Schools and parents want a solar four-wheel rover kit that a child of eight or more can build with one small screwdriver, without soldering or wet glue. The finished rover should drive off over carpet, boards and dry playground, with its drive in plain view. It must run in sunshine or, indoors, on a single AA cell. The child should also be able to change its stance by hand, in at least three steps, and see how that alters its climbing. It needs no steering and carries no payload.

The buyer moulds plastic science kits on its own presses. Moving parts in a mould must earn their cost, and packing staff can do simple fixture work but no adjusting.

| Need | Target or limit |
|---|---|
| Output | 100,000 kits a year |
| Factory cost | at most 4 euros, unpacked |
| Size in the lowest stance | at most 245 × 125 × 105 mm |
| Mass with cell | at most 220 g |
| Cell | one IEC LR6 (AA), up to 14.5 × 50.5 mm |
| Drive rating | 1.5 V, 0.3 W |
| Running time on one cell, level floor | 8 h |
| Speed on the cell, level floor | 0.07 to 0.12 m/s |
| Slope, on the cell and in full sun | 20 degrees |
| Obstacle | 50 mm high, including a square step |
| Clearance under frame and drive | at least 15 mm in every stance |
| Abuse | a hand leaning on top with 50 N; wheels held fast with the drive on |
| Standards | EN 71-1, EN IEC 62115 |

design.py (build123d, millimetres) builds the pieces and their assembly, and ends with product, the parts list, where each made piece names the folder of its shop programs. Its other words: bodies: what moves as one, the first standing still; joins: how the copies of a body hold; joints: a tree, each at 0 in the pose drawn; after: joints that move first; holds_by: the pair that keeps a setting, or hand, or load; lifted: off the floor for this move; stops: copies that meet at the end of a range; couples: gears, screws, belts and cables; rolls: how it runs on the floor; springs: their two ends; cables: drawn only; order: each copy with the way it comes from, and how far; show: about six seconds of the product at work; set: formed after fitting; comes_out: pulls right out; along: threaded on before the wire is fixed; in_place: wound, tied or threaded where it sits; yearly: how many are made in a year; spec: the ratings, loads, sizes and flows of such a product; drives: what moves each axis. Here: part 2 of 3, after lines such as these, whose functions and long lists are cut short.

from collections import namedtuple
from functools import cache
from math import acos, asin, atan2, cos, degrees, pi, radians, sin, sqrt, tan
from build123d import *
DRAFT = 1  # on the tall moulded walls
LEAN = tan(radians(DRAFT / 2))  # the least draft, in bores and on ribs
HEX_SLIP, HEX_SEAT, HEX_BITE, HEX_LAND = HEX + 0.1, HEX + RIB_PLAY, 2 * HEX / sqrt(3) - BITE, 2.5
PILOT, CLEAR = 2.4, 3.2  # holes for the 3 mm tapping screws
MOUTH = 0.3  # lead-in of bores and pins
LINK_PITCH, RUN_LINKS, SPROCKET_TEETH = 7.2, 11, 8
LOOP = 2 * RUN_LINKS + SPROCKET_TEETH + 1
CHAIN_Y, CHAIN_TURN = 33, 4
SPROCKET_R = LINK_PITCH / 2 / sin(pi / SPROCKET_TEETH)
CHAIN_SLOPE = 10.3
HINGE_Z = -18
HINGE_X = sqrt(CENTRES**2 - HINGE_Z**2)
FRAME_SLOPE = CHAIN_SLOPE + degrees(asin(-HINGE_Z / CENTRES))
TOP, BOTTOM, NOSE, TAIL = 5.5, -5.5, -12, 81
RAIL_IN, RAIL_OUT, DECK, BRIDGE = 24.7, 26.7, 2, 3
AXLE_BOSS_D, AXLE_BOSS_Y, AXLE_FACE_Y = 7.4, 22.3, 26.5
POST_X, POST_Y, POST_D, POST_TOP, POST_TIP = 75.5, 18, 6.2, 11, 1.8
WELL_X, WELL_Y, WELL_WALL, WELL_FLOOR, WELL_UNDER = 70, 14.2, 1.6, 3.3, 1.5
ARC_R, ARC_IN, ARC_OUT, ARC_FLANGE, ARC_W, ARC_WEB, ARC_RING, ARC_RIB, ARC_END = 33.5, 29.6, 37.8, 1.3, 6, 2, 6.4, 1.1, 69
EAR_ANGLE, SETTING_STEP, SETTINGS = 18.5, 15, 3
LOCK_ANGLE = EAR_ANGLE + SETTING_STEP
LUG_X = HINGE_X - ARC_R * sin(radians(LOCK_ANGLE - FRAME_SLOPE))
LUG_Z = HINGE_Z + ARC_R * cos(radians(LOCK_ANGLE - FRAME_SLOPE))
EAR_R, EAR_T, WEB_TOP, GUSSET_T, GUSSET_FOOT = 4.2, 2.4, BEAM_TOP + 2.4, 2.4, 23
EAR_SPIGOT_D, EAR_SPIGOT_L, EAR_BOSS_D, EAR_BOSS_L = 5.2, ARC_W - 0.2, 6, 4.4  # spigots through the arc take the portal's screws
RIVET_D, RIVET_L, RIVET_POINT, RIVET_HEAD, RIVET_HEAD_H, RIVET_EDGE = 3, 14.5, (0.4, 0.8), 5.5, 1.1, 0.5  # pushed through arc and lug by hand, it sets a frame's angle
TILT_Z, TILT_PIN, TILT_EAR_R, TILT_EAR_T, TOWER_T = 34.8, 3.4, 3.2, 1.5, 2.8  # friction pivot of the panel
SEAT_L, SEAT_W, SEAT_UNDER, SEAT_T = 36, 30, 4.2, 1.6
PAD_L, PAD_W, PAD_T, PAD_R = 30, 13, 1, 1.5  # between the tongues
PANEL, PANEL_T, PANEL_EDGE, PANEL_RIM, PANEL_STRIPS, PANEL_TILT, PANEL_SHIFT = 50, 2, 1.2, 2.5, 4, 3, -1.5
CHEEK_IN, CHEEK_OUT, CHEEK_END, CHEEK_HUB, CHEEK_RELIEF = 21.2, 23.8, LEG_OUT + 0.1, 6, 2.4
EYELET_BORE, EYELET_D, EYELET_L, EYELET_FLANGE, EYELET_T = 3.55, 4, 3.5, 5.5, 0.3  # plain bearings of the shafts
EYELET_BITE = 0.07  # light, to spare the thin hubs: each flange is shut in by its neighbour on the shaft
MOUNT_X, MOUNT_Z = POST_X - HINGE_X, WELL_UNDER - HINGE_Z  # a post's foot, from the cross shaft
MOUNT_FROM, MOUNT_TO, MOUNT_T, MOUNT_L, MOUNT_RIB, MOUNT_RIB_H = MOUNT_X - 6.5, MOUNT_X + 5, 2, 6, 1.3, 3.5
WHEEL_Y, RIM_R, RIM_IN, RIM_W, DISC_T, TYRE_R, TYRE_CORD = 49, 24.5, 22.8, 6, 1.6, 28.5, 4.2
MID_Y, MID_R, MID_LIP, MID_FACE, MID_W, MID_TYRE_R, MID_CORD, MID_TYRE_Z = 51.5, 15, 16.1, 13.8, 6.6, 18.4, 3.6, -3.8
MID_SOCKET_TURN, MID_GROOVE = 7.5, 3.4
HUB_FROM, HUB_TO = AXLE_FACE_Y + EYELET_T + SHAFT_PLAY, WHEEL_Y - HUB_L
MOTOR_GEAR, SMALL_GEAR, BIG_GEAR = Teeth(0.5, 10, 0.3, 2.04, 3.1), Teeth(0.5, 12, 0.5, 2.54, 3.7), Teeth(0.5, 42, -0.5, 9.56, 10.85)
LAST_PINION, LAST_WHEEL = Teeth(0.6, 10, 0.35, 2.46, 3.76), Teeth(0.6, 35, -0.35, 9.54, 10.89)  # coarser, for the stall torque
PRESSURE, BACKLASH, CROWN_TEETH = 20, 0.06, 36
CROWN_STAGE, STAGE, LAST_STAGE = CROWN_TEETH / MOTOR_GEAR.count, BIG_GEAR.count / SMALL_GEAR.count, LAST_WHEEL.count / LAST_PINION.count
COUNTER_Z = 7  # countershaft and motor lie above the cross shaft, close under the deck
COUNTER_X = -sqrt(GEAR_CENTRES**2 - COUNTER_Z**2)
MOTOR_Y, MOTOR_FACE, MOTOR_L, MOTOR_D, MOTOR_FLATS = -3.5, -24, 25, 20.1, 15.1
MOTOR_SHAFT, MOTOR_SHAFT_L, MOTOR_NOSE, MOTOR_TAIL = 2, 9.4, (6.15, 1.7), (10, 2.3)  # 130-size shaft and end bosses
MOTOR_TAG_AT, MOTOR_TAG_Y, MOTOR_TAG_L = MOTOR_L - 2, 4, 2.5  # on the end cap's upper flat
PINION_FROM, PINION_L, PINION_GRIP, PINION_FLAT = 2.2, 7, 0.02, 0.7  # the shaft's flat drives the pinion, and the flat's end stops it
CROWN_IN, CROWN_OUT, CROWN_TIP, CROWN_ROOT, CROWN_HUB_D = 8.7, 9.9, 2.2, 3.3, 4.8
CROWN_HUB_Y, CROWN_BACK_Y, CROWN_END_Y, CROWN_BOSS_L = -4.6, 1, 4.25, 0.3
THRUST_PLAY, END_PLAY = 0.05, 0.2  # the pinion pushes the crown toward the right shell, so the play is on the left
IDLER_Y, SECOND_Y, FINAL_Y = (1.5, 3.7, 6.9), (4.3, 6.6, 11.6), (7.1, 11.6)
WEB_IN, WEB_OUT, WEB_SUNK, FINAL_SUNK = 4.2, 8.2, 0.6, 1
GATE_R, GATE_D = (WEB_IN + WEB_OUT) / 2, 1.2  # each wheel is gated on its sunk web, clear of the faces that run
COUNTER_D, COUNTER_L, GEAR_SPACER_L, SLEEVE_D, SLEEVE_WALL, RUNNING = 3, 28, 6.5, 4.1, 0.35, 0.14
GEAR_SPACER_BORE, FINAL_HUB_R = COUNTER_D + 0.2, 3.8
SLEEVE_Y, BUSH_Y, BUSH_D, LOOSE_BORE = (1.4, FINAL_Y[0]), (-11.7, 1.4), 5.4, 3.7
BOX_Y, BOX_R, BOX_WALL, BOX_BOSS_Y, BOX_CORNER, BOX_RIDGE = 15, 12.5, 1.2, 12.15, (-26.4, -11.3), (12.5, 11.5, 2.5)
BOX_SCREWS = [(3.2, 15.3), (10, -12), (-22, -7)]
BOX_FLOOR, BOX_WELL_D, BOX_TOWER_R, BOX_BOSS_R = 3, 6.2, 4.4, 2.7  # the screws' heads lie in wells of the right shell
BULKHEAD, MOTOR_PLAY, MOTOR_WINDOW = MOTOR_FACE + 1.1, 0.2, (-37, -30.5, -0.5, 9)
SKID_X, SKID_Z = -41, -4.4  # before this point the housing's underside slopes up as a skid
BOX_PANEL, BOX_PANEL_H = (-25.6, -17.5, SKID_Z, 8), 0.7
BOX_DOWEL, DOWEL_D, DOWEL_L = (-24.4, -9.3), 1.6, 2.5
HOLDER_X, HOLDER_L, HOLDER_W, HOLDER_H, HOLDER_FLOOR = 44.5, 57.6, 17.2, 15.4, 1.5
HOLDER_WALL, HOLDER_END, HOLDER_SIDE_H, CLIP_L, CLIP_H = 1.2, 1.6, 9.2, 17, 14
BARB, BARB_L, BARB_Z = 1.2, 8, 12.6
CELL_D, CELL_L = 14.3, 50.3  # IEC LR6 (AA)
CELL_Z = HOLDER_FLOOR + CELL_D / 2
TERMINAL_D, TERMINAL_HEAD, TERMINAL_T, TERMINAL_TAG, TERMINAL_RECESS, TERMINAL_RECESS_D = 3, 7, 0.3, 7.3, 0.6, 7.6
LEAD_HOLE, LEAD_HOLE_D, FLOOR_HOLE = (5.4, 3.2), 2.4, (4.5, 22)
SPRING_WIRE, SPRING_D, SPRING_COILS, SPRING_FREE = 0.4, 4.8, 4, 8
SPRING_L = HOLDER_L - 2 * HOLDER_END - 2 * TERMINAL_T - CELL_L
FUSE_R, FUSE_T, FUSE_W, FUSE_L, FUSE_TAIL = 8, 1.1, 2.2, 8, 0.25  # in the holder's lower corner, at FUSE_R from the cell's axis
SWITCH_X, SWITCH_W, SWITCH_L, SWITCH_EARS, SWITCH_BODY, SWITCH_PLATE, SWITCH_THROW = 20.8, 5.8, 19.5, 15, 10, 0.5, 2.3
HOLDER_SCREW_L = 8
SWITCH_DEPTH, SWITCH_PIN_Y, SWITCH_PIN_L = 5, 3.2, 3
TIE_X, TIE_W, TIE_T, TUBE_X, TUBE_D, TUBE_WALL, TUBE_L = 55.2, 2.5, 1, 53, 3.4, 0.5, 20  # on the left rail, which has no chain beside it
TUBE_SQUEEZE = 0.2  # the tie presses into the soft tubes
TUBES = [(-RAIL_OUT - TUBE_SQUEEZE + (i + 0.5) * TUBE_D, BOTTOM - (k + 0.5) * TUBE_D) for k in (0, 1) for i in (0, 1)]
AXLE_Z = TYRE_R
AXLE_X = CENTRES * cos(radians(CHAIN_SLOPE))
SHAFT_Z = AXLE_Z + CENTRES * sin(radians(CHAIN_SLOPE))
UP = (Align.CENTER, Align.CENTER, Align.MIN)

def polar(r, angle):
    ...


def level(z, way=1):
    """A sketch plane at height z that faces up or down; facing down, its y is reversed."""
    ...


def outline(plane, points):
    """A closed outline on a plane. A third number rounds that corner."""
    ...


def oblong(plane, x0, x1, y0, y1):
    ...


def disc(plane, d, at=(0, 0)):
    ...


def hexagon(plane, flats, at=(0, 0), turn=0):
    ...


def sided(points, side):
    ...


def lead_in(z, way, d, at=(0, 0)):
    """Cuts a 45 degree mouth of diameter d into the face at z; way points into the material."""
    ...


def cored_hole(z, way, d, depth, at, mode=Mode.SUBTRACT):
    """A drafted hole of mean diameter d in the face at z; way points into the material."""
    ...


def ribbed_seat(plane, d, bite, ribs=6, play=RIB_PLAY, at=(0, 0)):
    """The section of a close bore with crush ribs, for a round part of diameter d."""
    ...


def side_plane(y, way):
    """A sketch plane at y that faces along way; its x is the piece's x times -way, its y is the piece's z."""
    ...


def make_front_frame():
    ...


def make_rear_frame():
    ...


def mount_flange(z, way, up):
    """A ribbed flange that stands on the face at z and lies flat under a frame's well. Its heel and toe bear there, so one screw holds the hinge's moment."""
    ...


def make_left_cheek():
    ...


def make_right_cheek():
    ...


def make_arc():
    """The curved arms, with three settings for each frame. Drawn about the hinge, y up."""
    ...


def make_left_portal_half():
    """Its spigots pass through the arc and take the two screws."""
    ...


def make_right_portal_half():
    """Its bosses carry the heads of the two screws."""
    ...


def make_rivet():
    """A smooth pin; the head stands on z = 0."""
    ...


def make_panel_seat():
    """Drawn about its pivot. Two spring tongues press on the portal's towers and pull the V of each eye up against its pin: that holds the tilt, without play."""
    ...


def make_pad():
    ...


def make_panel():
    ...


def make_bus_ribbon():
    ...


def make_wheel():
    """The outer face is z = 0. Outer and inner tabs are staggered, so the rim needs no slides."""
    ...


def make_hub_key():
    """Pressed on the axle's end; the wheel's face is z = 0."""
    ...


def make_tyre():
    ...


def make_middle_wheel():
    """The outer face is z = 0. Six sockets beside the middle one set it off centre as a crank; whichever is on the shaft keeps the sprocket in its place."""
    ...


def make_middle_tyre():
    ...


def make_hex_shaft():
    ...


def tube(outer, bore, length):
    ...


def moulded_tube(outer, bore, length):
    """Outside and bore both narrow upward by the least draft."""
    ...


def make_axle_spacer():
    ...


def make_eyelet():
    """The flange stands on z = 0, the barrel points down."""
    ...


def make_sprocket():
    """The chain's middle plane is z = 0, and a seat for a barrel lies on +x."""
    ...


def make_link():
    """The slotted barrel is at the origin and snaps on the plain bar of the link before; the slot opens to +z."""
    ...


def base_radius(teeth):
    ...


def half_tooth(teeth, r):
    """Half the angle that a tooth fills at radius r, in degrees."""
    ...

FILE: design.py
def gear(plane, teeth):
    """Involute teeth with full round roots, the first on +x."""
    base, step = base_radius(teeth), 360 / teeth.count
    with BuildSketch(plane) as sketch:
        with BuildLine():
            for k in range(teeth.count):
                at = lambda r, way, k=k: polar(r, k * step + way * half_tooth(teeth, r))
                for way in (1, -1):
                    ThreePointArc(at(base, way), at((base + teeth.tip) / 2, way), at(teeth.tip, way))
                Line(at(teeth.tip, -1), at(teeth.tip, 1))
                ThreePointArc(at(base, 1), polar(teeth.root, (k + 0.5) * step), at(base, -1, (k + 1) % teeth.count))
        make_face()
    return sketch.sketch


def flatted(plane, d):
    """The section of the motor shaft's end, with its flat toward +x."""
    with BuildSketch(plane) as sketch:
        Circle(d / 2)
        with Locations((PINION_FLAT, 0)):
            Rectangle(d, d, align=(Align.MIN, Align.CENTER), mode=Mode.SUBTRACT)
    return sketch.sketch


def make_motor_pinion():
    """So long that it stays in mesh between the flat's end and the crown's hub."""
    with BuildPart() as pinion:
        extrude(gear(Plane.XY, MOTOR_GEAR), PINION_L)
        extrude(flatted(Plane.XY, MOTOR_SHAFT - PINION_GRIP), PINION_L, mode=Mode.SUBTRACT)
        chamfer(pinion.faces().sort_by(Axis.Z)[0].inner_wires()[0].edges().filter_by(GeomType.CIRCLE), MOUTH)
    return pinion.part


def crown_tooth(r):
    """The section of a crown tooth at radius r: the rack that runs with the motor pinion there."""
    rolling = r / CROWN_STAGE
    slope = tan(acos(base_radius(MOTOR_GEAR) / rolling))
    half = lambda depth: pi * r / CROWN_TEETH - rolling * radians(half_tooth(MOTOR_GEAR, rolling)) - (rolling - depth) * slope - BACKLASH
    return outline(Plane.YZ.offset(r), [(way * half(depth), MOTOR_Y + depth) for way, depth in ((-1, CROWN_TIP), (1, CROWN_TIP), (1, CROWN_ROOT), (-1, CROWN_ROOT))])


def make_crown_gear():
    with BuildPart() as crown:
        extrude(disc(level(MOTOR_Y + CROWN_ROOT), 2 * CROWN_OUT + 0.1), CROWN_BACK_Y - MOTOR_Y - CROWN_ROOT)
        tooth = loft([crown_tooth(CROWN_IN), crown_tooth(CROWN_OUT)], ruled=True, mode=Mode.PRIVATE)
        with PolarLocations(0, CROWN_TEETH):
            add(tooth)
        extrude(disc(level(MOTOR_Y + CROWN_ROOT, -1), CROWN_HUB_D + 0.1), MOTOR_Y + CROWN_ROOT - CROWN_HUB_Y, taper=DRAFT / 2)
        extrude(gear(level(CROWN_BACK_Y), SMALL_GEAR), CROWN_END_Y - CROWN_BOSS_L - CROWN_BACK_Y)
        extrude(disc(level(CROWN_END_Y, -1), CROWN_HUB_D), CROWN_BOSS_L)  # thrust boss
        Hole((COUNTER_D + RUNNING) / 2)
        lead_in(CROWN_HUB_Y, 1, COUNTER_D + 2 * MOUTH)
    return crown.part


def sunk_web(z, way, inner, depth):
    """The ring that is cut from a wheel's face at z; way points into the material."""
    with BuildPart() as ring:
        extrude(disc(level(z, way), 2 * WEB_OUT), depth)
        extrude(disc(level(z, way), 2 * inner), depth, mode=Mode.SUBTRACT)
    return ring.part


def gate_stub(z, depth):
    """The most that a gate leaves standing on a web sunk into the face at z."""
    extrude(disc(level(z + depth, -1), GATE_D, (GATE_R, 0)), depth - 0.1)


def compound_gear(faces, pinion, bore):
    with BuildPart() as compound:
        extrude(gear(level(faces[0]), BIG_GEAR), faces[1] - faces[0])
        extrude(gear(level(faces[1]), pinion), faces[2] - faces[1])
        add(sunk_web(faces[0], 1, WEB_IN, WEB_SUNK), mode=Mode.SUBTRACT)
        gate_stub(faces[0], WEB_SUNK)
        extrude(disc(level(faces[0]), bore), faces[2] - faces[0], mode=Mode.SUBTRACT)
        lead_in(faces[0], 1, bore + 2 * MOUTH)
    return compound.part


def make_idler_gear():
    return compound_gear(IDLER_Y, SMALL_GEAR, SLEEVE_D + RUNNING)


def make_second_gear():
    return compound_gear(SECOND_Y, LAST_PINION, COUNTER_D + RUNNING)


def make_final_gear():
    """Slides on the hexagon into mesh, and stops on the sleeve."""
    with BuildPart() as final:
        extrude(gear(level(FINAL_Y[0]), LAST_WHEEL), FINAL_Y[1] - FINAL_Y[0])
        for z, way in zip(FINAL_Y, (1, -1)):
            add(sunk_web(z, way, FINAL_HUB_R, FINAL_SUNK), mode=Mode.SUBTRACT)
        gate_stub(FINAL_Y[0], FINAL_SUNK)
        extrude(hexagon(level(FINAL_Y[0]), HEX_SLIP), FINAL_Y[1] - FINAL_Y[0], mode=Mode.SUBTRACT)
        lead_in(FINAL_Y[0], 1, HEX_SLIP + 2 * MOUTH)
    return final.part


def make_sleeve():
    """The shaft comes with this brass tube pressed over its corners: the shaft's chamfer leads it in, and a fixture's two stops set its place."""
    return tube(SLEEVE_D, SLEEVE_D - 2 * SLEEVE_WALL, SLEEVE_Y[1] - SLEEVE_Y[0])


def make_bush():
    return moulded_tube(BUSH_D, LOOSE_BORE, BUSH_Y[1] - BUSH_Y[0])


def make_gear_spacer():
    return moulded_tube(CROWN_HUB_D + 0.1, GEAR_SPACER_BORE, GEAR_SPACER_L)


def make_countershaft():
    with BuildPart() as shaft:
        Cylinder(COUNTER_D / 2, COUNTER_L, align=UP)
        chamfer(shaft.edges().filter_by(GeomType.CIRCLE), 0.3)
    return shaft.part


def shell_depth(side):
    return BOX_Y - side * MOTOR_Y


def shell_top(side):
    """The case's top on the parting face; with its draft it meets the mounting flange."""
    return MOUNT_Z + shell_depth(side) * LEAN


def case_outline(side, inset=0):
    """The gear case on the parting face."""
    front, top = BULKHEAD - BOX_WALL, shell_top(side)
    corners = [(MOUNT_TO + 0.2, top), (front, top, 9), (front, BOX_CORNER[1]), (COUNTER_X, -BOX_R), (BOX_R, -BOX_R, 6), BOX_RIDGE]
    with BuildSketch(level(0, side)) as sketch:
        add(outline(Plane.XY, sided(corners, -side)))
        if inset:
            offset(amount=-inset)
    return sketch.sketch


def bay_outline(side, wall, rear):
    """The motor's bay on the parting face, grown by a wall. Its roof keeps the can from turning, and its floor is the skid."""
    tail, high = MOTOR_FACE - MOTOR_L - MOTOR_PLAY - wall, MOTOR_FLATS / 2 + 0.15 + wall
    floor = SKID_Z + BOX_WALL - wall
    corners = [(rear, COUNTER_Z + high), (tail, COUNTER_Z + high, wall), (tail, COUNTER_Z - high, wall), (SKID_X, floor), (rear, floor)]
    return outline(level(0, side), sided([corner if wall else corner[:2] for corner in corners], -side))


@cache
def shell_room(side):
    """The hollow of a gearbox shell: gear case, motor bay with its seats, the notch round the motor's tags and the screws' holes."""
    face, depth = level(0, side), shell_depth(side)
    tail = MOTOR_FACE - MOTOR_L - MOTOR_PLAY
    with BuildPart() as room:
        extrude(case_outline(side, BOX_WALL), depth - BOX_WALL, taper=DRAFT / 2)
        boss = BOX_WELL_D / 2 + 1 if side > 0 else BOX_BOSS_R
        for x, z in BOX_SCREWS:
            with Locations(face), Locations((x, -side * z)):
                Cone(boss, boss + depth * LEAN, depth, align=UP, mode=Mode.SUBTRACT)
        x, z = BOX_SCREWS[-1]
        extrude(oblong(level(side * depth, -side), BOX_CORNER[0], x + 1, side * (BOX_CORNER[1] - 1), side * z), depth, taper=DRAFT / 2, mode=Mode.SUBTRACT)  # ties that boss to the corner
        extrude(bay_outline(side, 0, MOTOR_FACE + MOTOR_PLAY), shell_depth(-1) - BOX_WALL, taper=DRAFT / 2)
        extrude(oblong(face, tail + 0.2, tail + 4.5, -side * COUNTER_Z, -side * (COUNTER_Z + MOTOR_FLATS)), MOTOR_TAG_Y + 2, taper=DRAFT)
        for start, d in ((MOTOR_FACE - 1, MOTOR_NOSE[0]), (tail - 2, MOTOR_TAIL[0])):  # seats of the motor's nose and tail
            extrude(disc(Plane.YZ.offset(start), d + 0.1, (-COUNTER_Z, 0)), 3)
        for x, z in BOX_SCREWS:
            cored_hole(0, side, *((CLEAR, BOX_FLOOR) if side > 0 else (PILOT, depth)), (x, -z), Mode.ADD)
    return room.part


def gearbox_shell(side):
    """Drawn about the cross shaft with the parting at z = 0; z is the vehicle's y, and y points down."""
    depth, housing = shell_depth(side), shell_depth(-1)
    face, inside = level(0, side), level(side * (depth - BOX_WALL), -side)
    seat = SECOND_Y[2] + THRUST_PLAY if side > 0 else GEAR_SPACER_L + THRUST_PLAY + END_PLAY - CROWN_HUB_Y
    with BuildPart() as shell:
        extrude(case_outline(side), depth, taper=DRAFT / 2)
        extrude(bay_outline(side, BOX_WALL, BULKHEAD + 3), housing, taper=DRAFT / 2)
        x, z = BOX_SCREWS[-1]
        extrude(oblong(face, BOX_CORNER[0], x, -side * BOX_CORNER[1], -side * (z + BOX_TOWER_R)), depth, taper=DRAFT / 2)
        for at in sided(BOX_SCREWS[:-1], -side):
            extrude(disc(face, 2 * (BOX_TOWER_R if side > 0 else BOX_BOSS_R + 0.3), at), depth, taper=DRAFT / 2)
        add(mount_flange(side * depth, side, -1))
        if side < 0:  # raised panel over the motor's nose
            extrude(oblong(level(side * depth, side), *BOX_PANEL), BOX_PANEL_H)
        add(shell_room(side), mode=Mode.SUBTRACT)
        left, right, low, high = MOTOR_WINDOW  # lets the motor's heat out
        extrude(oblong(level(side * housing, -side), left, right, side * low, side * high), BOX_WALL, taper=DRAFT, mode=Mode.SUBTRACT)
        extrude(disc(inside, 6.6), BOX_Y - BOX_WALL - BOX_BOSS_Y)
        extrude(disc(inside, CROWN_HUB_D - 0.2, (COUNTER_X, side * COUNTER_Z)), BOX_Y - BOX_WALL - seat)
        extrude(ribbed_seat(face, EYELET_D, EYELET_BITE), depth, mode=Mode.SUBTRACT)
        extrude(disc(face, COUNTER_D + 0.05, (COUNTER_X, -side * COUNTER_Z)), COUNTER_L / 2 + 0.1 - side * MOTOR_Y, mode=Mode.SUBTRACT)
        lead_in(side * BOX_BOSS_Y - MOTOR_Y, side, EYELET_D + 2 * MOUTH)
        lead_in(side * seat - MOTOR_Y, side, COUNTER_D + 2 * MOUTH, (COUNTER_X, -COUNTER_Z))
        if side > 0:
            for x, z in BOX_SCREWS:
                cored_hole(depth, -1, BOX_WELL_D, depth - BOX_FLOOR, (x, -z))
            extrude(disc(level(0, -1), DOWEL_D, BOX_DOWEL), DOWEL_L)
            chamfer(shell.edges().group_by(Axis.Z)[0], MOUTH)
        else:
            cored_hole(0, -1, DOWEL_D + 0.1, depth - BOX_WALL, (BOX_DOWEL[0], -BOX_DOWEL[1]))
        extrude(disc(Plane.XZ.offset(MOUNT_Z - MOUNT_T - 1), CLEAR, (MOUNT_X, side * POST_Y - MOTOR_Y)), MOUNT_T + 2, mode=Mode.SUBTRACT)
    return shell.part


def make_left_shell():
    return gearbox_shell(-1)


def make_right_shell():
    return gearbox_shell(1)


def make_motor():
    """Front face at z = 0, flats square to y."""
    with BuildPart() as motor:
        with BuildSketch(level(0, -1)):
            Circle(MOTOR_D / 2)
            Rectangle(MOTOR_D + 1, MOTOR_FLATS, mode=Mode.INTERSECT)
        extrude(amount=MOTOR_L)
        extrude(disc(level(-MOTOR_L, -1), MOTOR_TAIL[0]), MOTOR_TAIL[1])
        extrude(disc(Plane.XY, MOTOR_NOSE[0]), MOTOR_NOSE[1])
        with Locations((0, (MOTOR_FLATS + MOTOR_TAG_L) / 2, -MOTOR_TAG_AT)), GridLocations(2 * MOTOR_TAG_Y, 0, 2, 1):
            Box(1.6, MOTOR_TAG_L, 0.4)
        extrude(disc(level(MOTOR_NOSE[1], -1), MOTOR_SHAFT + 0.04), MOTOR_L + 2.1, mode=Mode.SUBTRACT)
        extrude(disc(level(-3, -1), 13.4), 15, mode=Mode.SUBTRACT)
    return motor.part


def make_rotor():
    with BuildPart() as rotor:
        extrude(flatted(level(PINION_FROM), MOTOR_SHAFT), MOTOR_SHAFT_L - PINION_FROM)
        chamfer(rotor.edges().group_by(Axis.Z)[-1], 0.2)
        extrude(disc(level(PINION_FROM, -1), MOTOR_SHAFT), MOTOR_L + PINION_FROM + 0.2)
        extrude(disc(level(-3.2, -1), 12.8), 14.6)
    return rotor.part


# ---------------------------------------------------------------- electrics


@cache
def clip_room():
    """Slots in the holder's floor, under the barbs of its clips."""
    inner = HOLDER_W / 2 - HOLDER_WALL
    with BuildPart() as room:
        for way in (1, -1):
            extrude(oblong(Plane.XY, way * (inner - BARB - 1.3), way * (inner + 0.1), -BARB_L / 2 - 0.3, BARB_L / 2 + 0.3), BARB_Z, taper=DRAFT / 2)
    return room.part


def make_cell_holder():
    """Lies along y on z = 0; the minus end is at -y."""
    half, inner, end = HOLDER_W / 2, HOLDER_W / 2 - HOLDER_WALL, HOLDER_L / 2 - HOLDER_END
    with BuildPart() as holder:
        extrude(oblong(Plane.XY, -half, half, -HOLDER_L / 2, HOLDER_L / 2), HOLDER_H, taper=DRAFT / 2)
        with BuildPart(mode=Mode.SUBTRACT):  # shoulders of the end walls
            for side in (1, -1):
                with BuildSketch(side_plane(side * (end - 0.3), side)):
                    add(oblong(Plane.XY, -half - 1, half + 1, HOLDER_SIDE_H, HOLDER_H + 1))
                    add(outline(Plane.XY, [(-half + 0.02, 0), (half - 0.02, 0), (half - 0.2, HOLDER_H - 0.05, 5), (0.2 - half, HOLDER_H - 0.05, 5)]), mode=Mode.SUBTRACT)
                extrude(amount=HOLDER_END + 1)
        extrude(oblong(level(HOLDER_H, -1), -inner - 0.06, inner + 0.06, -end - 0.06, end + 0.06), HOLDER_H - HOLDER_FLOOR, taper=DRAFT / 2, mode=Mode.SUBTRACT)
        sides = [(-end - 0.06, HOLDER_H + 1), (-end, HOLDER_SIDE_H), (-CLIP_L / 2 - 1.5, HOLDER_SIDE_H, 1), (-CLIP_L / 2, CLIP_H, 1.5), (CLIP_L / 2, CLIP_H, 1.5), (CLIP_L / 2 + 1.5, HOLDER_SIDE_H, 1), (end, HOLDER_SIDE_H), (end + 0.06, HOLDER_H + 1)]
        extrude(outline(Plane.YZ, sides), HOLDER_W, both=True, mode=Mode.SUBTRACT)
        add(clip_room(), mode=Mode.SUBTRACT)
        for way in (1, -1):
            barb = [(inner + 0.3, BARB_Z - 1.8), (inner - BARB, BARB_Z), (inner - BARB, BARB_Z + 0.4), (inner + 0.3, CLIP_H)]
            extrude(outline(Plane.XZ, [(way * x, z) for x, z in barb]), BARB_L / 2, both=True)
        extrude(disc(Plane.XZ, TERMINAL_D, (0, CELL_Z)), HOLDER_L, both=True, mode=Mode.SUBTRACT)
        for side in (1, -1):
            extrude(disc(side_plane(0, side), LEAD_HOLE_D, (-LEAD_HOLE[0], LEAD_HOLE[1])), HOLDER_L, mode=Mode.SUBTRACT)
            extrude(disc(Plane.XY, LEAD_HOLE_D, (side * FLOOR_HOLE[0], side * FLOOR_HOLE[1])), HOLDER_FLOOR, mode=Mode.SUBTRACT)
            extrude(disc(side_plane(side * (HOLDER_L / 2 - TERMINAL_RECESS), side), TERMINAL_RECESS_D, (0, CELL_Z)), 1, mode=Mode.SUBTRACT)
        with Locations((0, 0, HOLDER_FLOOR)):
            CounterSinkHole(1.35, 2.6, HOLDER_FLOOR, 90)
    return holder.part


def make_terminal():
    """Hollow brass rivet, as set; z = 0 is the inside of the holder's wall, and its tail points up. Its lead or fuse is soldered on before it goes in."""
    grip, r = HOLDER_END - TERMINAL_RECESS, TERMINAL_D / 2
    with BuildPart() as terminal:
        section = [(r - 0.4, -TERMINAL_T), (TERMINAL_HEAD / 2, -TERMINAL_T), (TERMINAL_HEAD / 2, 0), (r, 0), (r, grip), (r + 0.4, grip), (r + 0.4, grip + TERMINAL_T), (r - 0.4, grip + TERMINAL_T)]
        revolve(outline(Plane.XZ, section), Axis.Z)
        extrude(oblong(level(-TERMINAL_T), r + 1, TERMINAL_TAG, -0.9, 0.9), TERMINAL_T)  # solder tag
    return terminal.part


def make_cell_spring():
    return tube(SPRING_D, SPRING_D - 2 * SPRING_WIRE, SPRING_L)


def make_fuse():
    """Sleeved chip fuse, drawn about the cell's axis. Its flat tail lies on the plus contact's solder tag at z = 0, and its lead leaves the other end."""
    with BuildPart() as fuse:
        extrude(oblong(Plane.XY, FUSE_R - FUSE_T / 2, FUSE_R + FUSE_T / 2, -FUSE_W / 2, FUSE_W / 2), FUSE_L)
        extrude(oblong(Plane.XY, TERMINAL_TAG - 1.5, FUSE_R, -0.6, 0.6), FUSE_TAIL)
    return fuse.part


def make_cell():
    with BuildPart() as cell:
        r = CELL_D / 2
        revolve(outline(Plane.XZ, [(0, 0), (r, 0, 0.5), (r, CELL_L - 1.2, 0.5), (2.55, CELL_L - 1.2), (2.55, CELL_L), (0, CELL_L)]), Axis.Z)
    return cell.part


def make_switch():
    """Three-position slide switch; its plate lies on z = 0."""
    with BuildPart() as switch:
        Box(SWITCH_W, SWITCH_L, SWITCH_PLATE, align=UP)
        with Locations(level(0, -1)):
            Box(SWITCH_W, SWITCH_BODY, SWITCH_DEPTH, align=UP)
            with GridLocations(0, SWITCH_PIN_Y, 1, 3):
                Box(1.6, 0.4, SWITCH_DEPTH + SWITCH_PIN_L, align=UP)
        with GridLocations(0, SWITCH_EARS, 1, 2):
            Cylinder(1.2, 2, mode=Mode.SUBTRACT)
        with Locations((0, 0, -2)):
            Box(4.6, 4.4 + 2 * SWITCH_THROW, 1.8, align=UP, mode=Mode.SUBTRACT)
            Box(3.5, 3.4 + 2 * SWITCH_THROW, 3, align=UP, mode=Mode.SUBTRACT)
    return switch.part


def make_switch_knob():
    with BuildPart() as knob:
        with Locations((0, 0, -1.95)):
            Box(4.5, 4.3, 1.7, align=UP)
            Box(3.4, 3.4, 8.5, align=UP)
    return knob.part


def make_lead_tube():
    return tube(TUBE_D, TUBE_D - 2 * TUBE_WALL, TUBE_L)


def make_cable_tie():
    """Closed round the left rail and the four lead tubes under it; x and y are the frame's y and z."""
    r, rail = TUBE_D / 2, (TOP - BOTTOM) * tan(radians(DRAFT))
    inner, under = 2 * (TUBE_D - TUBE_SQUEEZE) - RAIL_OUT, BOTTOM - 2 * TUBE_D + TUBE_SQUEEZE
    loop = [(-RAIL_OUT, under, r), (inner, under, r), (inner, BOTTOM - 1.3), (rail - RAIL_IN, TOP), (rail - RAIL_OUT, TOP), (-RAIL_OUT, BOTTOM)]
    with BuildPart() as tie:
        with BuildSketch():
            add(outline(Plane.XY, loop))
            offset(amount=TIE_T)
            add(outline(Plane.XY, loop), mode=Mode.SUBTRACT)
        extrude(amount=TIE_W / 2, both=True)
        extrude(oblong(Plane.XY, -RAIL_OUT - 2.4, -RAIL_OUT, BOTTOM - 3.6, BOTTOM), TIE_W / 2 + 0.6, both=True)  # head
    return tie.part


def tapping_screw(d, length):
    """Pan head with a cross recess."""
    head, high = 0.95 * d, 0.83 * d
    with BuildPart() as screw:
        revolve(outline(Plane.XZ, [(0, -length), (0.1 * d, -length), (d / 2, 0.8 * d - length), (d / 2, 0), (head, 0), (head, 0.58 * high), (0.63 * d, high), (0, high)]), Axis.Z)
        with Locations((0, 0, high)), PolarLocations(0, 2, angular_range=180):
            Box(d, 0.22 * d, high, mode=Mode.SUBTRACT)
    return screw.part


def make_holder_screw():
    with BuildPart() as screw:
        revolve(outline(Plane.XZ, [(0, -HOLDER_SCREW_L), (0.1, -HOLDER_SCREW_L), (1.25, 3 - HOLDER_SCREW_L), (1.25, -1.25), (2.5, 0), (0, 0)]), Axis.Z)
        with PolarLocations(0, 2, angular_range=180):
            Box(2.4, 0.55, 1.6, mode=Mode.SUBTRACT)
    return screw.part


# ---------------------------------------------------------------- places

FRONT = Pos(-AXLE_X, 0, AXLE_Z) * Rot(0, -FRAME_SLOPE, 0)
REAR = Rot(0, 0, 180) * FRONT
BOX = FRONT * Pos(HINGE_X, 0, HINGE_Z)
HOLDER = FRONT * Pos(HOLDER_X, 0, TOP)
SWITCH = FRONT * Pos(SWITCH_X, 0, TOP)
SEAT = Pos(0, 0, SHAFT_Z + TILT_Z) * Rot(0, -PANEL_TILT, 0)
PANEL_AT = SEAT * Pos(PANEL_SHIFT, 0, SEAT_UNDER + SEAT_T + PAD_T)


def point(place, x=0, y=0, z=0):
    return [round(v, 3) for v in (place * Pos(x, y, z)).position]


def way(place, x, y, z):
    return [round(v, 5) for v in ((place * Pos(x, y, z)).position - place.position).normalized()]


def across(centre, y, side=1, turn=0):
    """A place on the transverse axis through centre (x, z): the piece's z points to that side, and its x lies turn degrees above +x."""
    x, z = polar(1, turn)
    return Plane((centre[0], y, centre[1]), x_dir=(x, 0, z), z_dir=(0, side, 0)).location


def on_arc(angle):
    x, z = polar(ARC_R, 90 - angle)
    return x, SHAFT_Z + z

def meshed(pinion, wheel, turn, line):
    """How a pinion stands in a wheel at turn; line points from the wheel to it."""
    return line + 180 + 180 / pinion.count - (turn - line) * wheel.count / pinion.count


def chain(a, b, y, turn):
    """The places of a loop's links. Sprocket a stands at turn and holds five barrels; b, half a tooth on, holds six."""
    step = 360 / SPROCKET_TEETH
    seat = lambda centre, angle: Vector(centre) + Vector(polar(SPROCKET_R, turn + angle))
    first, second = [seat(a, 90 + k * step) for k in range(5)], [seat(b, (k - 2.5) * step) for k in range(6)]
    run = lambda p, q: [p + (q - p) * k / RUN_LINKS for k in range(1, RUN_LINKS)]
    pins = first + run(first[-1], second[0]) + second + run(second[-1], first[0])
    heading = lambda p, q: degrees(atan2(q.Y - p.Y, q.X - p.X))
    return [Pos(p.X, y, p.Y) * Rot(0, -heading(p, q), 0) * Rot(180, 0, 0) for p, q in zip(pins, pins[1:] + pins[:1])]


CROSS, FORE, AFT = (0, SHAFT_Z), (-AXLE_X, AXLE_Z), (AXLE_X, AXLE_Z)
COUNTER = point(BOX, COUNTER_X, 0, COUNTER_Z)[::2]
COUNTER_LINE = FRAME_SLOPE + degrees(atan2(COUNTER_Z, COUNTER_X))
CROSS_TURN = CHAIN_SLOPE + CHAIN_TURN + 60
FORE_TURN, AFT_TURN = CROSS_TURN + 37.5, CROSS_TURN + 52.5
SECOND_TURN = meshed(LAST_PINION, LAST_WHEEL, CROSS_TURN, COUNTER_LINE)
IDLER_TURN = meshed(SMALL_GEAR, BIG_GEAR, SECOND_TURN, COUNTER_LINE - 180)
CROWN_TURN = meshed(SMALL_GEAR, BIG_GEAR, IDLER_TURN, COUNTER_LINE)
ROTOR_TURN = 180 / MOTOR_GEAR.count - (CROWN_TURN - FRAME_SLOPE - 180) * CROWN_STAGE
MOTOR = BOX * Plane((MOTOR_FACE, MOTOR_Y, COUNTER_Z), x_dir=(0, 1, 0), z_dir=(1, 0, 0)).location
SHELLS = across(CROSS, MOTOR_Y, 1, FRAME_SLOPE)
WHEELS = [(FORE, -1, FORE_TURN), (FORE, 1, FORE_TURN), (AFT, -1, AFT_TURN + 60), (AFT, 1, AFT_TURN + 60)]
SPROCKETS = [(CROSS, 1, CROSS_TURN - 60), (FORE, 1, FORE_TURN - 120), (CROSS, -1, CROSS_TURN - 60), (AFT, -1, AFT_TURN)]
EYELETS = [(FORE, AXLE_FACE_Y, 1), (AFT, AXLE_FACE_Y, 1), (CROSS, BOX_BOSS_Y, -1), (CROSS, CHEEK_END, 1)]
FRONT_LINKS, REAR_LINKS = chain(CROSS, FORE, CHAIN_Y, CROSS_TURN + 120), chain(AFT, CROSS, -CHAIN_Y, AFT_TURN + 45)
CELL_END = HOLDER_L / 2 - HOLDER_END
TAG_TURN = degrees(atan2(LEAD_HOLE[1] - CELL_Z, -LEAD_HOLE[0]))
FUSE_X, FUSE_Z = polar(FUSE_R, TAG_TURN)  # from the cell's axis

if __name__ == "__main__":
    wheel, key, tyre, sprocket, link, shaft = make_wheel(), make_hub_key(), make_tyre(), make_sprocket(), make_link(), make_hex_shaft()
    middle, middle_tyre, eyelet, rivet, spacer = make_middle_wheel(), make_middle_tyre(), make_eyelet(), make_rivet(), make_axle_spacer()
    portal_screw, case_screw, mount_screw, switch_screw = tapping_screw(3, 15), tapping_screw(3, 12), tapping_screw(3, 8), tapping_screw(2.3, 5)
    terminal, lead_tube = make_terminal(), make_lead_tube()
    assembly = Compound(children=[
        FRONT * make_front_frame(),  # Front frame-1
        REAR * make_rear_frame(),  # Rear frame-1
        across(CROSS, 0, -1, 180 - FRAME_SLOPE) * make_left_cheek(),  # Left cheek-1
        across(CROSS, 0, 1, 180 - FRAME_SLOPE) * make_right_cheek(),  # Right cheek-1
        across(CROSS, 0, -1) * make_arc(),  # Arc-1
        across(CROSS, 0, -1) * make_left_portal_half(),  # Left portal half-1
        across(CROSS, 0, 1, 180) * make_right_portal_half(),  # Right portal half-1
        *[across(on_arc(end * EAR_ANGLE), ARC_W / 2 + EAR_T + EAR_BOSS_L) * portal_screw for end in (-1, 1)],  # Portal screw
        *[across(on_arc(end * LOCK_ANGLE), ARC_W / 2) * rivet for end in (-1, 1)],  # Rivet
        SEAT * make_panel_seat(),  # Panel seat-1
        SEAT * Pos(0, 0, SEAT_UNDER + SEAT_T) * make_pad(),  # Adhesive pad-1
        PANEL_AT * make_panel(),  # Solar panel-1
        PANEL_AT * Pos(0, 0, PANEL_T - 0.2) * make_bus_ribbon(),  # Bus ribbon-1
        SHELLS * make_left_shell(),  # Left shell-1
        SHELLS * make_right_shell(),  # Right shell-1
        *[SHELLS * Pos(x, -z, BOX_FLOOR) * case_screw for x, z in BOX_SCREWS],  # Case screw
        *[frame * Pos(POST_X, side * POST_Y, WELL_UNDER - MOUNT_T) * Rot(180, 0, 0) * mount_screw for frame in (FRONT, REAR) for side in (-1, 1)],  # Mount screw
        MOTOR * make_motor(),  # Motor-1
        MOTOR * Rot(0, 0, ROTOR_TURN) * make_rotor(),  # Motor rotor-1
        MOTOR * Pos(0, 0, PINION_FROM) * Rot(0, 0, ROTOR_TURN) * make_motor_pinion(),  # Motor pinion-1
        across(COUNTER, -COUNTER_L / 2) * make_countershaft(),  # Countershaft-1
        across(COUNTER, CROWN_HUB_Y - THRUST_PLAY, -1) * make_gear_spacer(),  # Gear spacer-1
        across(COUNTER, 0, 1, CROWN_TURN) * make_crown_gear(),  # Crown gear-1
        across(CROSS, 0, 1, IDLER_TURN) * make_idler_gear(),  # Idler gear-1
        across(COUNTER, 0, 1, SECOND_TURN) * make_second_gear(),  # Second gear-1
        across(CROSS, 0, 1, CROSS_TURN) * make_final_gear(),  # Final gear-1
        across(CROSS, SLEEVE_Y[0]) * make_sleeve(),  # Sleeve-1
        across(CROSS, BUSH_Y[1], -1) * make_bush(),  # Bush-1
        *[across(centre, 0, 1, turn) * shaft for centre, turn in ((FORE, FORE_TURN), (AFT, AFT_TURN), (CROSS, CROSS_TURN))],  # Hex shaft
        *[across(centre, side * y, side * flange) * eyelet for centre, y, flange in EYELETS for side in (-1, 1)],  # Eyelet
        *[across(centre, side * CHAIN_Y, side, turn) * sprocket for centre, side, turn in SPROCKETS],  # Sprocket
        *[across(centre, side * HUB_TO, -side) * spacer for centre, side in ((FORE, -1), (AFT, 1))],  # Axle spacer
        *[across(centre, side * WHEEL_Y, side, turn) * wheel for centre, side, turn in WHEELS],  # Wheel
        *[across(centre, side * WHEEL_Y, side, turn) * key for centre, side, turn in WHEELS],  # Hub key
        *[across(centre, side * (WHEEL_Y - RIM_W / 2)) * tyre for centre, side, turn in WHEELS],  # Tyre
        *[across(CROSS, side * MID_Y, side, CROSS_TURN - side * MID_SOCKET_TURN) * middle for side in (-1, 1)],  # Middle wheel
        *[across(CROSS, side * (MID_Y + MID_TYRE_Z)) * middle_tyre for side in (-1, 1)],  # Middle tyre
        *[place * link for place in FRONT_LINKS + REAR_LINKS],  # Chain link
        HOLDER * make_cell_holder(),  # Cell holder-1
        HOLDER * Pos(0, 0, HOLDER_FLOOR - 0.05) * make_holder_screw(),  # Holder screw-1
        *[HOLDER * across((0, CELL_Z), side * CELL_END, side, TAG_TURN) * terminal for side in (-1, 1)],  # Terminal
        HOLDER * across((0, CELL_Z), TERMINAL_T - CELL_END) * make_cell_spring(),  # Cell spring-1
        HOLDER * across((0, CELL_Z), CELL_END - TERMINAL_T, -1, TAG_TURN) * make_fuse(),  # Fuse-1
        HOLDER * across((0, CELL_Z), CELL_END - TERMINAL_T - CELL_L) * make_cell(),  # Cell-1
        SWITCH * make_switch(),  # Switch-1
        SWITCH * make_switch_knob(),  # Switch knob-1
        *[SWITCH * Pos(0, side * SWITCH_EARS / 2, SWITCH_PLATE) * switch_screw for side in (-1, 1)],  # Switch screw
        *[FRONT * Plane((TUBE_X, *at), z_dir=(1, 0, 0)).location * lead_tube for at in TUBES],  # Lead tube
        FRONT * Plane.YZ.offset(TIE_X).location * make_cable_tie(),  # Cable tie-1
    ])

YELLOW, BLACK, NATURAL = "#fdc20d plastic", "black plastic", "white plastic"
MOULDED = {
    "Front frame": ("ABS", YELLOW), "Rear frame": ("ABS", YELLOW), "Left cheek": ("ABS", YELLOW), "Right cheek": ("ABS", YELLOW),
    "Arc": ("ABS", YELLOW), "Left portal half": ("ABS", YELLOW), "Right portal half": ("ABS", YELLOW), "Panel seat": ("ABS", YELLOW),
    "Wheel": ("ABS", YELLOW), "Hub key": ("ABS", YELLOW), "Sprocket": ("ABS", YELLOW), "Axle spacer": ("ABS", YELLOW),
    "Middle wheel": ("ABS", BLACK), "Left shell": ("ABS", BLACK), "Right shell": ("ABS", BLACK), "Cell holder": ("ABS", BLACK),
    "Chain link": ("acetal (POM)", BLACK), "Motor pinion": ("acetal (POM)", NATURAL), "Crown gear": ("acetal (POM)", NATURAL),
    "Idler gear": ("acetal (POM)", NATURAL), "Second gear": ("acetal (POM)", NATURAL), "Final gear": ("acetal (POM)", NATURAL),
    "Bush": ("acetal (POM)", NATURAL), "Gear spacer": ("acetal (POM)", NATURAL),
    "Tyre": ("rubber NR", "black rubber"), "Middle tyre": ("rubber NR", "black rubber"),
}
MADE = {
    **MOULDED,
    "Hex shaft": ("free-cutting steel 11SMnPb30", "nickel"), "Sleeve": ("brass C260", "brass"), "Rivet": ("cold-heading steel C10C", "nickel"),
    "Cell spring": ("spring steel", "nickel"), "Adhesive pad": ("foam", "white foam"),
}
SPRINGY = {"Panel seat": {"flexible": True}}  # only its two tongues bend
MOTOR_NAME = "brushed DC solar motor, 130 size, 1.5 V 0.3 W, 5400 rpm at 0.07 A free, D-cut shaft"
PANEL_NAME = "epoxy solar panel 1 V 300 mA"
SWITCH_NAME = "slide switch SP3T on-off-on 1 A"
LEFT, RIGHT = [0, -1, 0], [0, 1, 0]
LOCK_TRAVEL, STALL_TORQUE = RIVET_L + 1.5, 0.2
TILT_STOP = round(degrees(acos((ARC_OUT - SEAT_UNDER) / TILT_Z)), 1)
TILT_RANGE = [-TILT_STOP - PANEL_TILT, TILT_STOP - PANEL_TILT]
SWITCH_TAG_Z = TOP - SWITCH_DEPTH - SWITCH_PIN_L + 0.7
MOTOR_TAG_X, MOTOR_TAG_Z = HINGE_X + MOTOR_FACE - MOTOR_TAG_AT, HINGE_Z + COUNTER_Z + MOTOR_FLATS / 2 + MOTOR_TAG_L - 0.4


def copies(name, first, last):
    return [f"{name}-{k}" for k in range(first, last + 1)]


def put(names, source, travel):
    return {"put": [names] if isinstance(names, str) else names, "from": source, "travel": travel}


def on_frame(at, heading):
    return ["chassis", point(FRONT, *at), way(FRONT, *heading)]


def lead(colour, *through):
    return {"d": 1, "finish": f"{colour} plastic", "through": list(through)}


def into_tube(number, angle):
    """A lead's way into a tube, in whose middle its end is twisted with its fellows; angle says where it lies in the bore."""
    y, z = TUBES[number - 1]
    dy, dz = polar(0.6, angle)
    return [on_frame((TUBE_X, y + dy, z + dz), (1, 0, 0)), on_frame((TUBE_X + TUBE_L / 2, y + dy / 2, z + dz / 2), (1, 0, 0))]


def holder_lead(shift):
    """Out through the holder's left end, over the rail and down the window beside the bridge; shift sets two leads side by side."""
    x, z, end = HOLDER_X - LEAD_HOLE[0] - shift, TOP + LEAD_HOLE[1] - shift, -HOLDER_L / 2
    return [on_frame((x, end + 0.6, z), (0, -1, 0)), on_frame((x - 5, end - 4.4, z), (-1, 0, 0)), on_frame((x - 10.5, end + 1.5, z - 0.3), (-0.1, 1, -0.1)),
            on_frame((28 - shift, -21.5, z - 5), (0, 0.2, -1)), on_frame((34, -22.5 - 2 * shift, -3.5 - shift), (1, 0, -0.2))]


def switch_lead(tag, z):
    """From one of the switch's tags, between its boss and the motor's tail, and back along the left rail at the height z."""
    y, x = tag * SWITCH_PIN_Y, 26.6 + 1.3 * tag
    return [on_frame((SWITCH_X + 0.8, y, SWITCH_TAG_Z), (1, -0.5, 0)), on_frame((x, -8.5, SWITCH_TAG_Z - 1.5), (0, -1, -0.4)), on_frame((36, tag - 20.5, z), (1, -0.1, -0.1))]


def motor_lead(tag, *way_down):
    """From one of the motor's tags over its housing."""
    y = MOTOR_Y + tag * MOTOR_TAG_Y
    return [on_frame((MOTOR_TAG_X + 0.2, y, MOTOR_TAG_Z), (1, -0.3, 0.3)), on_frame((39 + tag, -13, -0.3), (0.1, -1, -0.1)), *way_down]


def panel_lead(shift):
    """From a pad under the panel in a loop with slack for the hinge and the tilt, down the right window and across under the deck."""
    return [["panel", point(PANEL_AT, -8, 18 + shift, -0.5), way(PANEL_AT, -1, 0, -0.15)], on_frame((58, 19 + shift, 30.5), (-1, 0, 0)), on_frame((51, 20 + shift, 23.5), (0.1, 0, -1)),
            on_frame((60, 20 + shift, 7), (0, 0, -1)), on_frame((54.5, 19.5 + shift, 0.5), (-1, -0.1, 0)), on_frame((49.5 - shift, 13, 0.5), (0, -1, 0)), on_frame((48.2 - shift, -14, 0.8), (-0.1, -1, 0))]


def snapped(places, first, closing=8):
    """Lays a loop link by link: each bar is pressed into the slot of the barrel ahead, then the link is swung into its place."""
    count, steps = len(places), []
    for k in range(closing - 1, closing - count - 1, -1):
        here, ahead = places[k % count], places[(k + 1) % count]
        step = put(f"Chain link-{first + k % count}", way(ahead, 0, 0, 1), 12)
        swing = 53 if k % count == closing else round(Vector(way(here, 0, 0, 1)).get_angle(Vector(way(ahead, 0, 0, 1))), 1)
        if steps and swing > 1:
            step["turn"] = {"at": point(ahead), "axis": way(ahead, 0, -1, 0), "angle": swing}
        steps.append(step)
    return steps


product = {
    "name": "Solar climbing vehicle",
    "yearly": 100000,
    "pieces": {
        **{name: {"folder": name.lower().replace(" ", "_"), "material": material, "finish": finish, **SPRINGY.get(name, {})} for name, (material, finish) in MADE.items()},
        "Motor": {"bought": MOTOR_NAME, "finish": "zinc steel", "material": "steel", "grams": 12},
        "Motor rotor": {"bought": MOTOR_NAME, "finish": "steel", "material": "steel", "grams": 5},
        "Solar panel": {"bought": PANEL_NAME, "finish": "#33363f plastic", "material": "FR4", "grams": 9},
        "Bus ribbon": {"bought": PANEL_NAME, "finish": "tin", "material": "copper", "grams": 0.1},
        "Switch": {"bought": SWITCH_NAME, "finish": "steel", "material": "steel", "grams": 1.2},
        "Switch knob": {"bought": SWITCH_NAME, "finish": BLACK, "material": "PA6", "grams": 0.2},
        "Cell": {"bought": "CELL AA", "finish": "#1e9be6 paint", "grams": 23},
        "Countershaft": {"bought": "ISO2338 3x28"},
        "Eyelet": {"bought": "brass eyelet 3.5 x 3.5 x 5.5", "finish": "brass", "material": "brass", "grams": 0.1},
        "Terminal": {"bought": "brass contact rivet 3 x 2 with solder tag", "finish": "brass", "material": "brass", "grams": 0.15, "set": True},
        "Fuse": {"bought": "resettable chip fuse 1206, 0.35 A hold, 0.75 A trip, 0.3 to 1.2 ohm, sleeved", "finish": BLACK, "material": "FR4", "grams": 0.05},
        "Portal screw": {"bought": "TAPPING 3x15"}, "Case screw": {"bought": "TAPPING 3x12"}, "Mount screw": {"bought": "TAPPING 3x8"},
        "Switch screw": {"bought": "TAPPING 2.3x5"}, "Holder screw": {"bought": "WOOD 2.5x8"},
        "Lead tube": {"bought": "silicone tube 3.4 x 0.5", "finish": "white rubber", "material": "silicone", "grams": 0.1},
        "Cable tie": {"bought": "nylon cable tie 2.5 x 100", "finish": NATURAL, "material": "PA6", "grams": 0.2},
    },
    "bodies": {
        "chassis": ["Front frame-1", *copies("Chain link", 1, LOOP)],
        "portal": ["Arc-1", "Left portal half-1", "Right portal half-1", *copies("Portal screw", 1, 2)],
        "rear frame": ["Rear frame-1", "Left cheek-1", "Right cheek-1", *copies("Mount screw", 3, 4), *copies("Eyelet", 3, 4), *copies("Eyelet", 7, 8), *copies("Chain link", LOOP + 1, 2 * LOOP)],
        "panel": ["Panel seat-1", "Adhesive pad-1", "Solar panel-1", "Bus ribbon-1"],
        "front lock": ["Rivet-1"],
        "rear lock": ["Rivet-2"],
        "knob": ["Switch knob-1"],
        "rotor": ["Motor rotor-1", "Motor pinion-1"],
        "crown": ["Crown gear-1"],
        "idler": ["Idler gear-1"],
        "second": ["Second gear-1"],
        "cross shaft": ["Hex shaft-3", "Final gear-1", "Sleeve-1", "Bush-1", "Sprocket-1", "Sprocket-3", *copies("Middle wheel", 1, 2), *copies("Middle tyre", 1, 2)],
        "front axle": ["Hex shaft-1", "Sprocket-2", "Axle spacer-1", *copies("Wheel", 1, 2), *copies("Hub key", 1, 2), *copies("Tyre", 1, 2)],
        "rear axle": ["Hex shaft-2", "Sprocket-4", "Axle spacer-2", *copies("Wheel", 3, 4), *copies("Hub key", 3, 4), *copies("Tyre", 3, 4)],
    },
    "joins": [
        *[[f"Eyelet-{k + 1}", host, "press"] for k, host in enumerate(["Front frame-1", "Front frame-1", "Rear frame-1", "Rear frame-1", "Left shell-1", "Right shell-1", "Left cheek-1", "Right cheek-1"])],
        *[[f"Hub key-{k + 1}", f"Hex shaft-{k // 2 + 1}", "press"] for k in range(4)],
        *[[name, "Hex shaft-3", "press"] for name in ("Sleeve-1", "Middle wheel-1", "Middle wheel-2")],
        # The tyres are stretched on and grip by their own tension
        *[[f"Tyre-{k}", f"Wheel-{k}", "press"] for k in (1, 2, 3, 4)],
        *[[f"Middle tyre-{k}", f"Middle wheel-{k}", "press"] for k in (1, 2)],
        *[[f"Terminal-{k}", "Cell holder-1", "stake"] for k in (1, 2)],
        # Each snap of a chain is also a free hinge
        *[[f"Chain link-{first + k}", f"Chain link-{first + (k + 1) % LOOP}", "snap"] for first in (1, LOOP + 1) for k in range(LOOP)],
        ["Motor pinion-1", "Motor rotor-1", "press"], ["Cell-1", "Cell holder-1", "snap"], ["Cell spring-1", "Terminal-1", "solder"], ["Fuse-1", "Terminal-2", "solder"],
        ["Adhesive pad-1", "Panel seat-1", "glue"], ["Solar panel-1", "Adhesive pad-1", "glue"],
        ["Bus ribbon-1", "Solar panel-1", "glue"],  # it comes potted in the bought panel's epoxy
        ["Cable tie-1", "Front frame-1", "tie"], *[["Cable tie-1", name, "tie"] for name in copies("Lead tube", 1, len(TUBES))],
    ],
    "joints": [
        {"name": "cross shaft", "type": "hinge", "on": "chassis", "moves": "cross shaft", "at": point(BOX), "axis": LEFT},
        {"name": "second", "type": "hinge", "on": "chassis", "moves": "second", "at": point(BOX, COUNTER_X, 0, COUNTER_Z), "axis": LEFT},
        {"name": "idler", "type": "hinge", "on": "chassis", "moves": "idler", "at": point(BOX), "axis": LEFT},
        {"name": "crown", "type": "hinge", "on": "chassis", "moves": "crown", "at": point(BOX, COUNTER_X, 0, COUNTER_Z), "axis": LEFT},
        {"name": "rotor", "type": "hinge", "on": "chassis", "moves": "rotor", "at": point(MOTOR), "axis": way(MOTOR, 0, 0, 1)},
        {"name": "front axle", "type": "hinge", "on": "chassis", "moves": "front axle", "at": point(FRONT), "axis": LEFT},
        # A rivet finds a hole in the arc only at 0, 15 and 30 degrees. With it out, the frame swings freely, and past both ends of this range
        {"name": "front lock", "type": "slide", "on": "chassis", "moves": "front lock", "at": point(FRONT, LUG_X, 0, LUG_Z), "axis": RIGHT, "range": [0, LOCK_TRAVEL], "comes_out": True, "holds_by": ["Rivet-1", "Front frame-1"]},
        {"name": "front angle", "type": "hinge", "on": "chassis", "moves": "portal", "at": point(BOX), "axis": RIGHT, "range": [0, (SETTINGS - 1) * SETTING_STEP], "after": {"front lock": LOCK_TRAVEL}, "holds_by": ["Rivet-1", "Arc-1"], "lifted": True},
        {"name": "rear angle", "type": "hinge", "on": "portal", "moves": "rear frame", "at": point(BOX), "axis": RIGHT, "range": [0, (SETTINGS - 1) * SETTING_STEP], "after": {"rear lock": LOCK_TRAVEL}, "holds_by": ["Rivet-2", "Arc-1"], "lifted": True},
        {"name": "rear lock", "type": "slide", "on": "rear frame", "moves": "rear lock", "at": point(REAR, LUG_X, 0, LUG_Z), "axis": RIGHT, "range": [0, LOCK_TRAVEL], "comes_out": True, "holds_by": ["Rivet-2", "Rear frame-1"]},
        {"name": "rear axle", "type": "hinge", "on": "rear frame", "moves": "rear axle", "at": point(REAR), "axis": LEFT},
        {"name": "panel tilt", "type": "hinge", "on": "portal", "moves": "panel", "at": point(SEAT), "axis": LEFT, "range": TILT_RANGE, "holds_by": ["Panel seat-1", "Left portal half-1"]},
        {"name": "switch", "type": "slide", "on": "chassis", "moves": "knob", "at": point(SWITCH), "axis": RIGHT, "range": [-SWITCH_THROW, SWITCH_THROW], "holds_by": ["Switch knob-1", "Switch-1"]},
    ],
    "couples": [
        {"follows": "second", "drive": "cross shaft", "ratio": -LAST_STAGE, "between": ["Second gear-1", "Final gear-1"]},
        {"follows": "idler", "drive": "second", "ratio": -STAGE, "between": ["Idler gear-1", "Second gear-1"]},
        {"follows": "crown", "drive": "idler", "ratio": -STAGE, "between": ["Crown gear-1", "Idler gear-1"]},
        {"follows": "rotor", "drive": "crown", "ratio": -CROWN_STAGE, "between": ["Motor pinion-1", "Crown gear-1"]},
        *[{"follows": "front axle", "drive": "cross shaft", "ratio": 1, "between": ["Sprocket-2", "Sprocket-1"], "belt": name} for name in copies("Chain link", 1, LOOP)],
        *[{"follows": "rear axle", "drive": "cross shaft", "ratio": 1, "between": ["Sprocket-4", "Sprocket-3"], "belt": name} for name in copies("Chain link", LOOP + 1, 2 * LOOP)],
    ],
    # On the cell, without the fuse's resistance: 2.3 mN m at stall through 154:1, of which the four meshes pass 60 %. The panel gives 0.05 N m in full sun
    # and 0.025 with the sun at 45 degrees; level ground takes 0.005.
    "drives": [{"joint": "cross shaft", "by": ["Motor-1", "Motor rotor-1"], "rated": 0.06, "peak": STALL_TORQUE, "speed": 200}],
    "rolls": {"along": [-1, 0, 0], "wheels": [["front axle", "Tyre-1"], ["front axle", "Tyre-2"], ["rear axle", "Tyre-3"], ["rear axle", "Tyre-4"]], "driven_by": "front axle"},
    "stops": [{"joint": "panel tilt", "at": end, "between": ["Panel seat-1", "Arc-1"]} for end in TILT_RANGE],
    "springs": [{"copy": "Cell spring-1", "from": ["chassis", point(HOLDER, 0, TERMINAL_T - CELL_END, CELL_Z)], "to": ["chassis", point(HOLDER, 0, TERMINAL_T + SPRING_L - CELL_END, CELL_Z)]}],
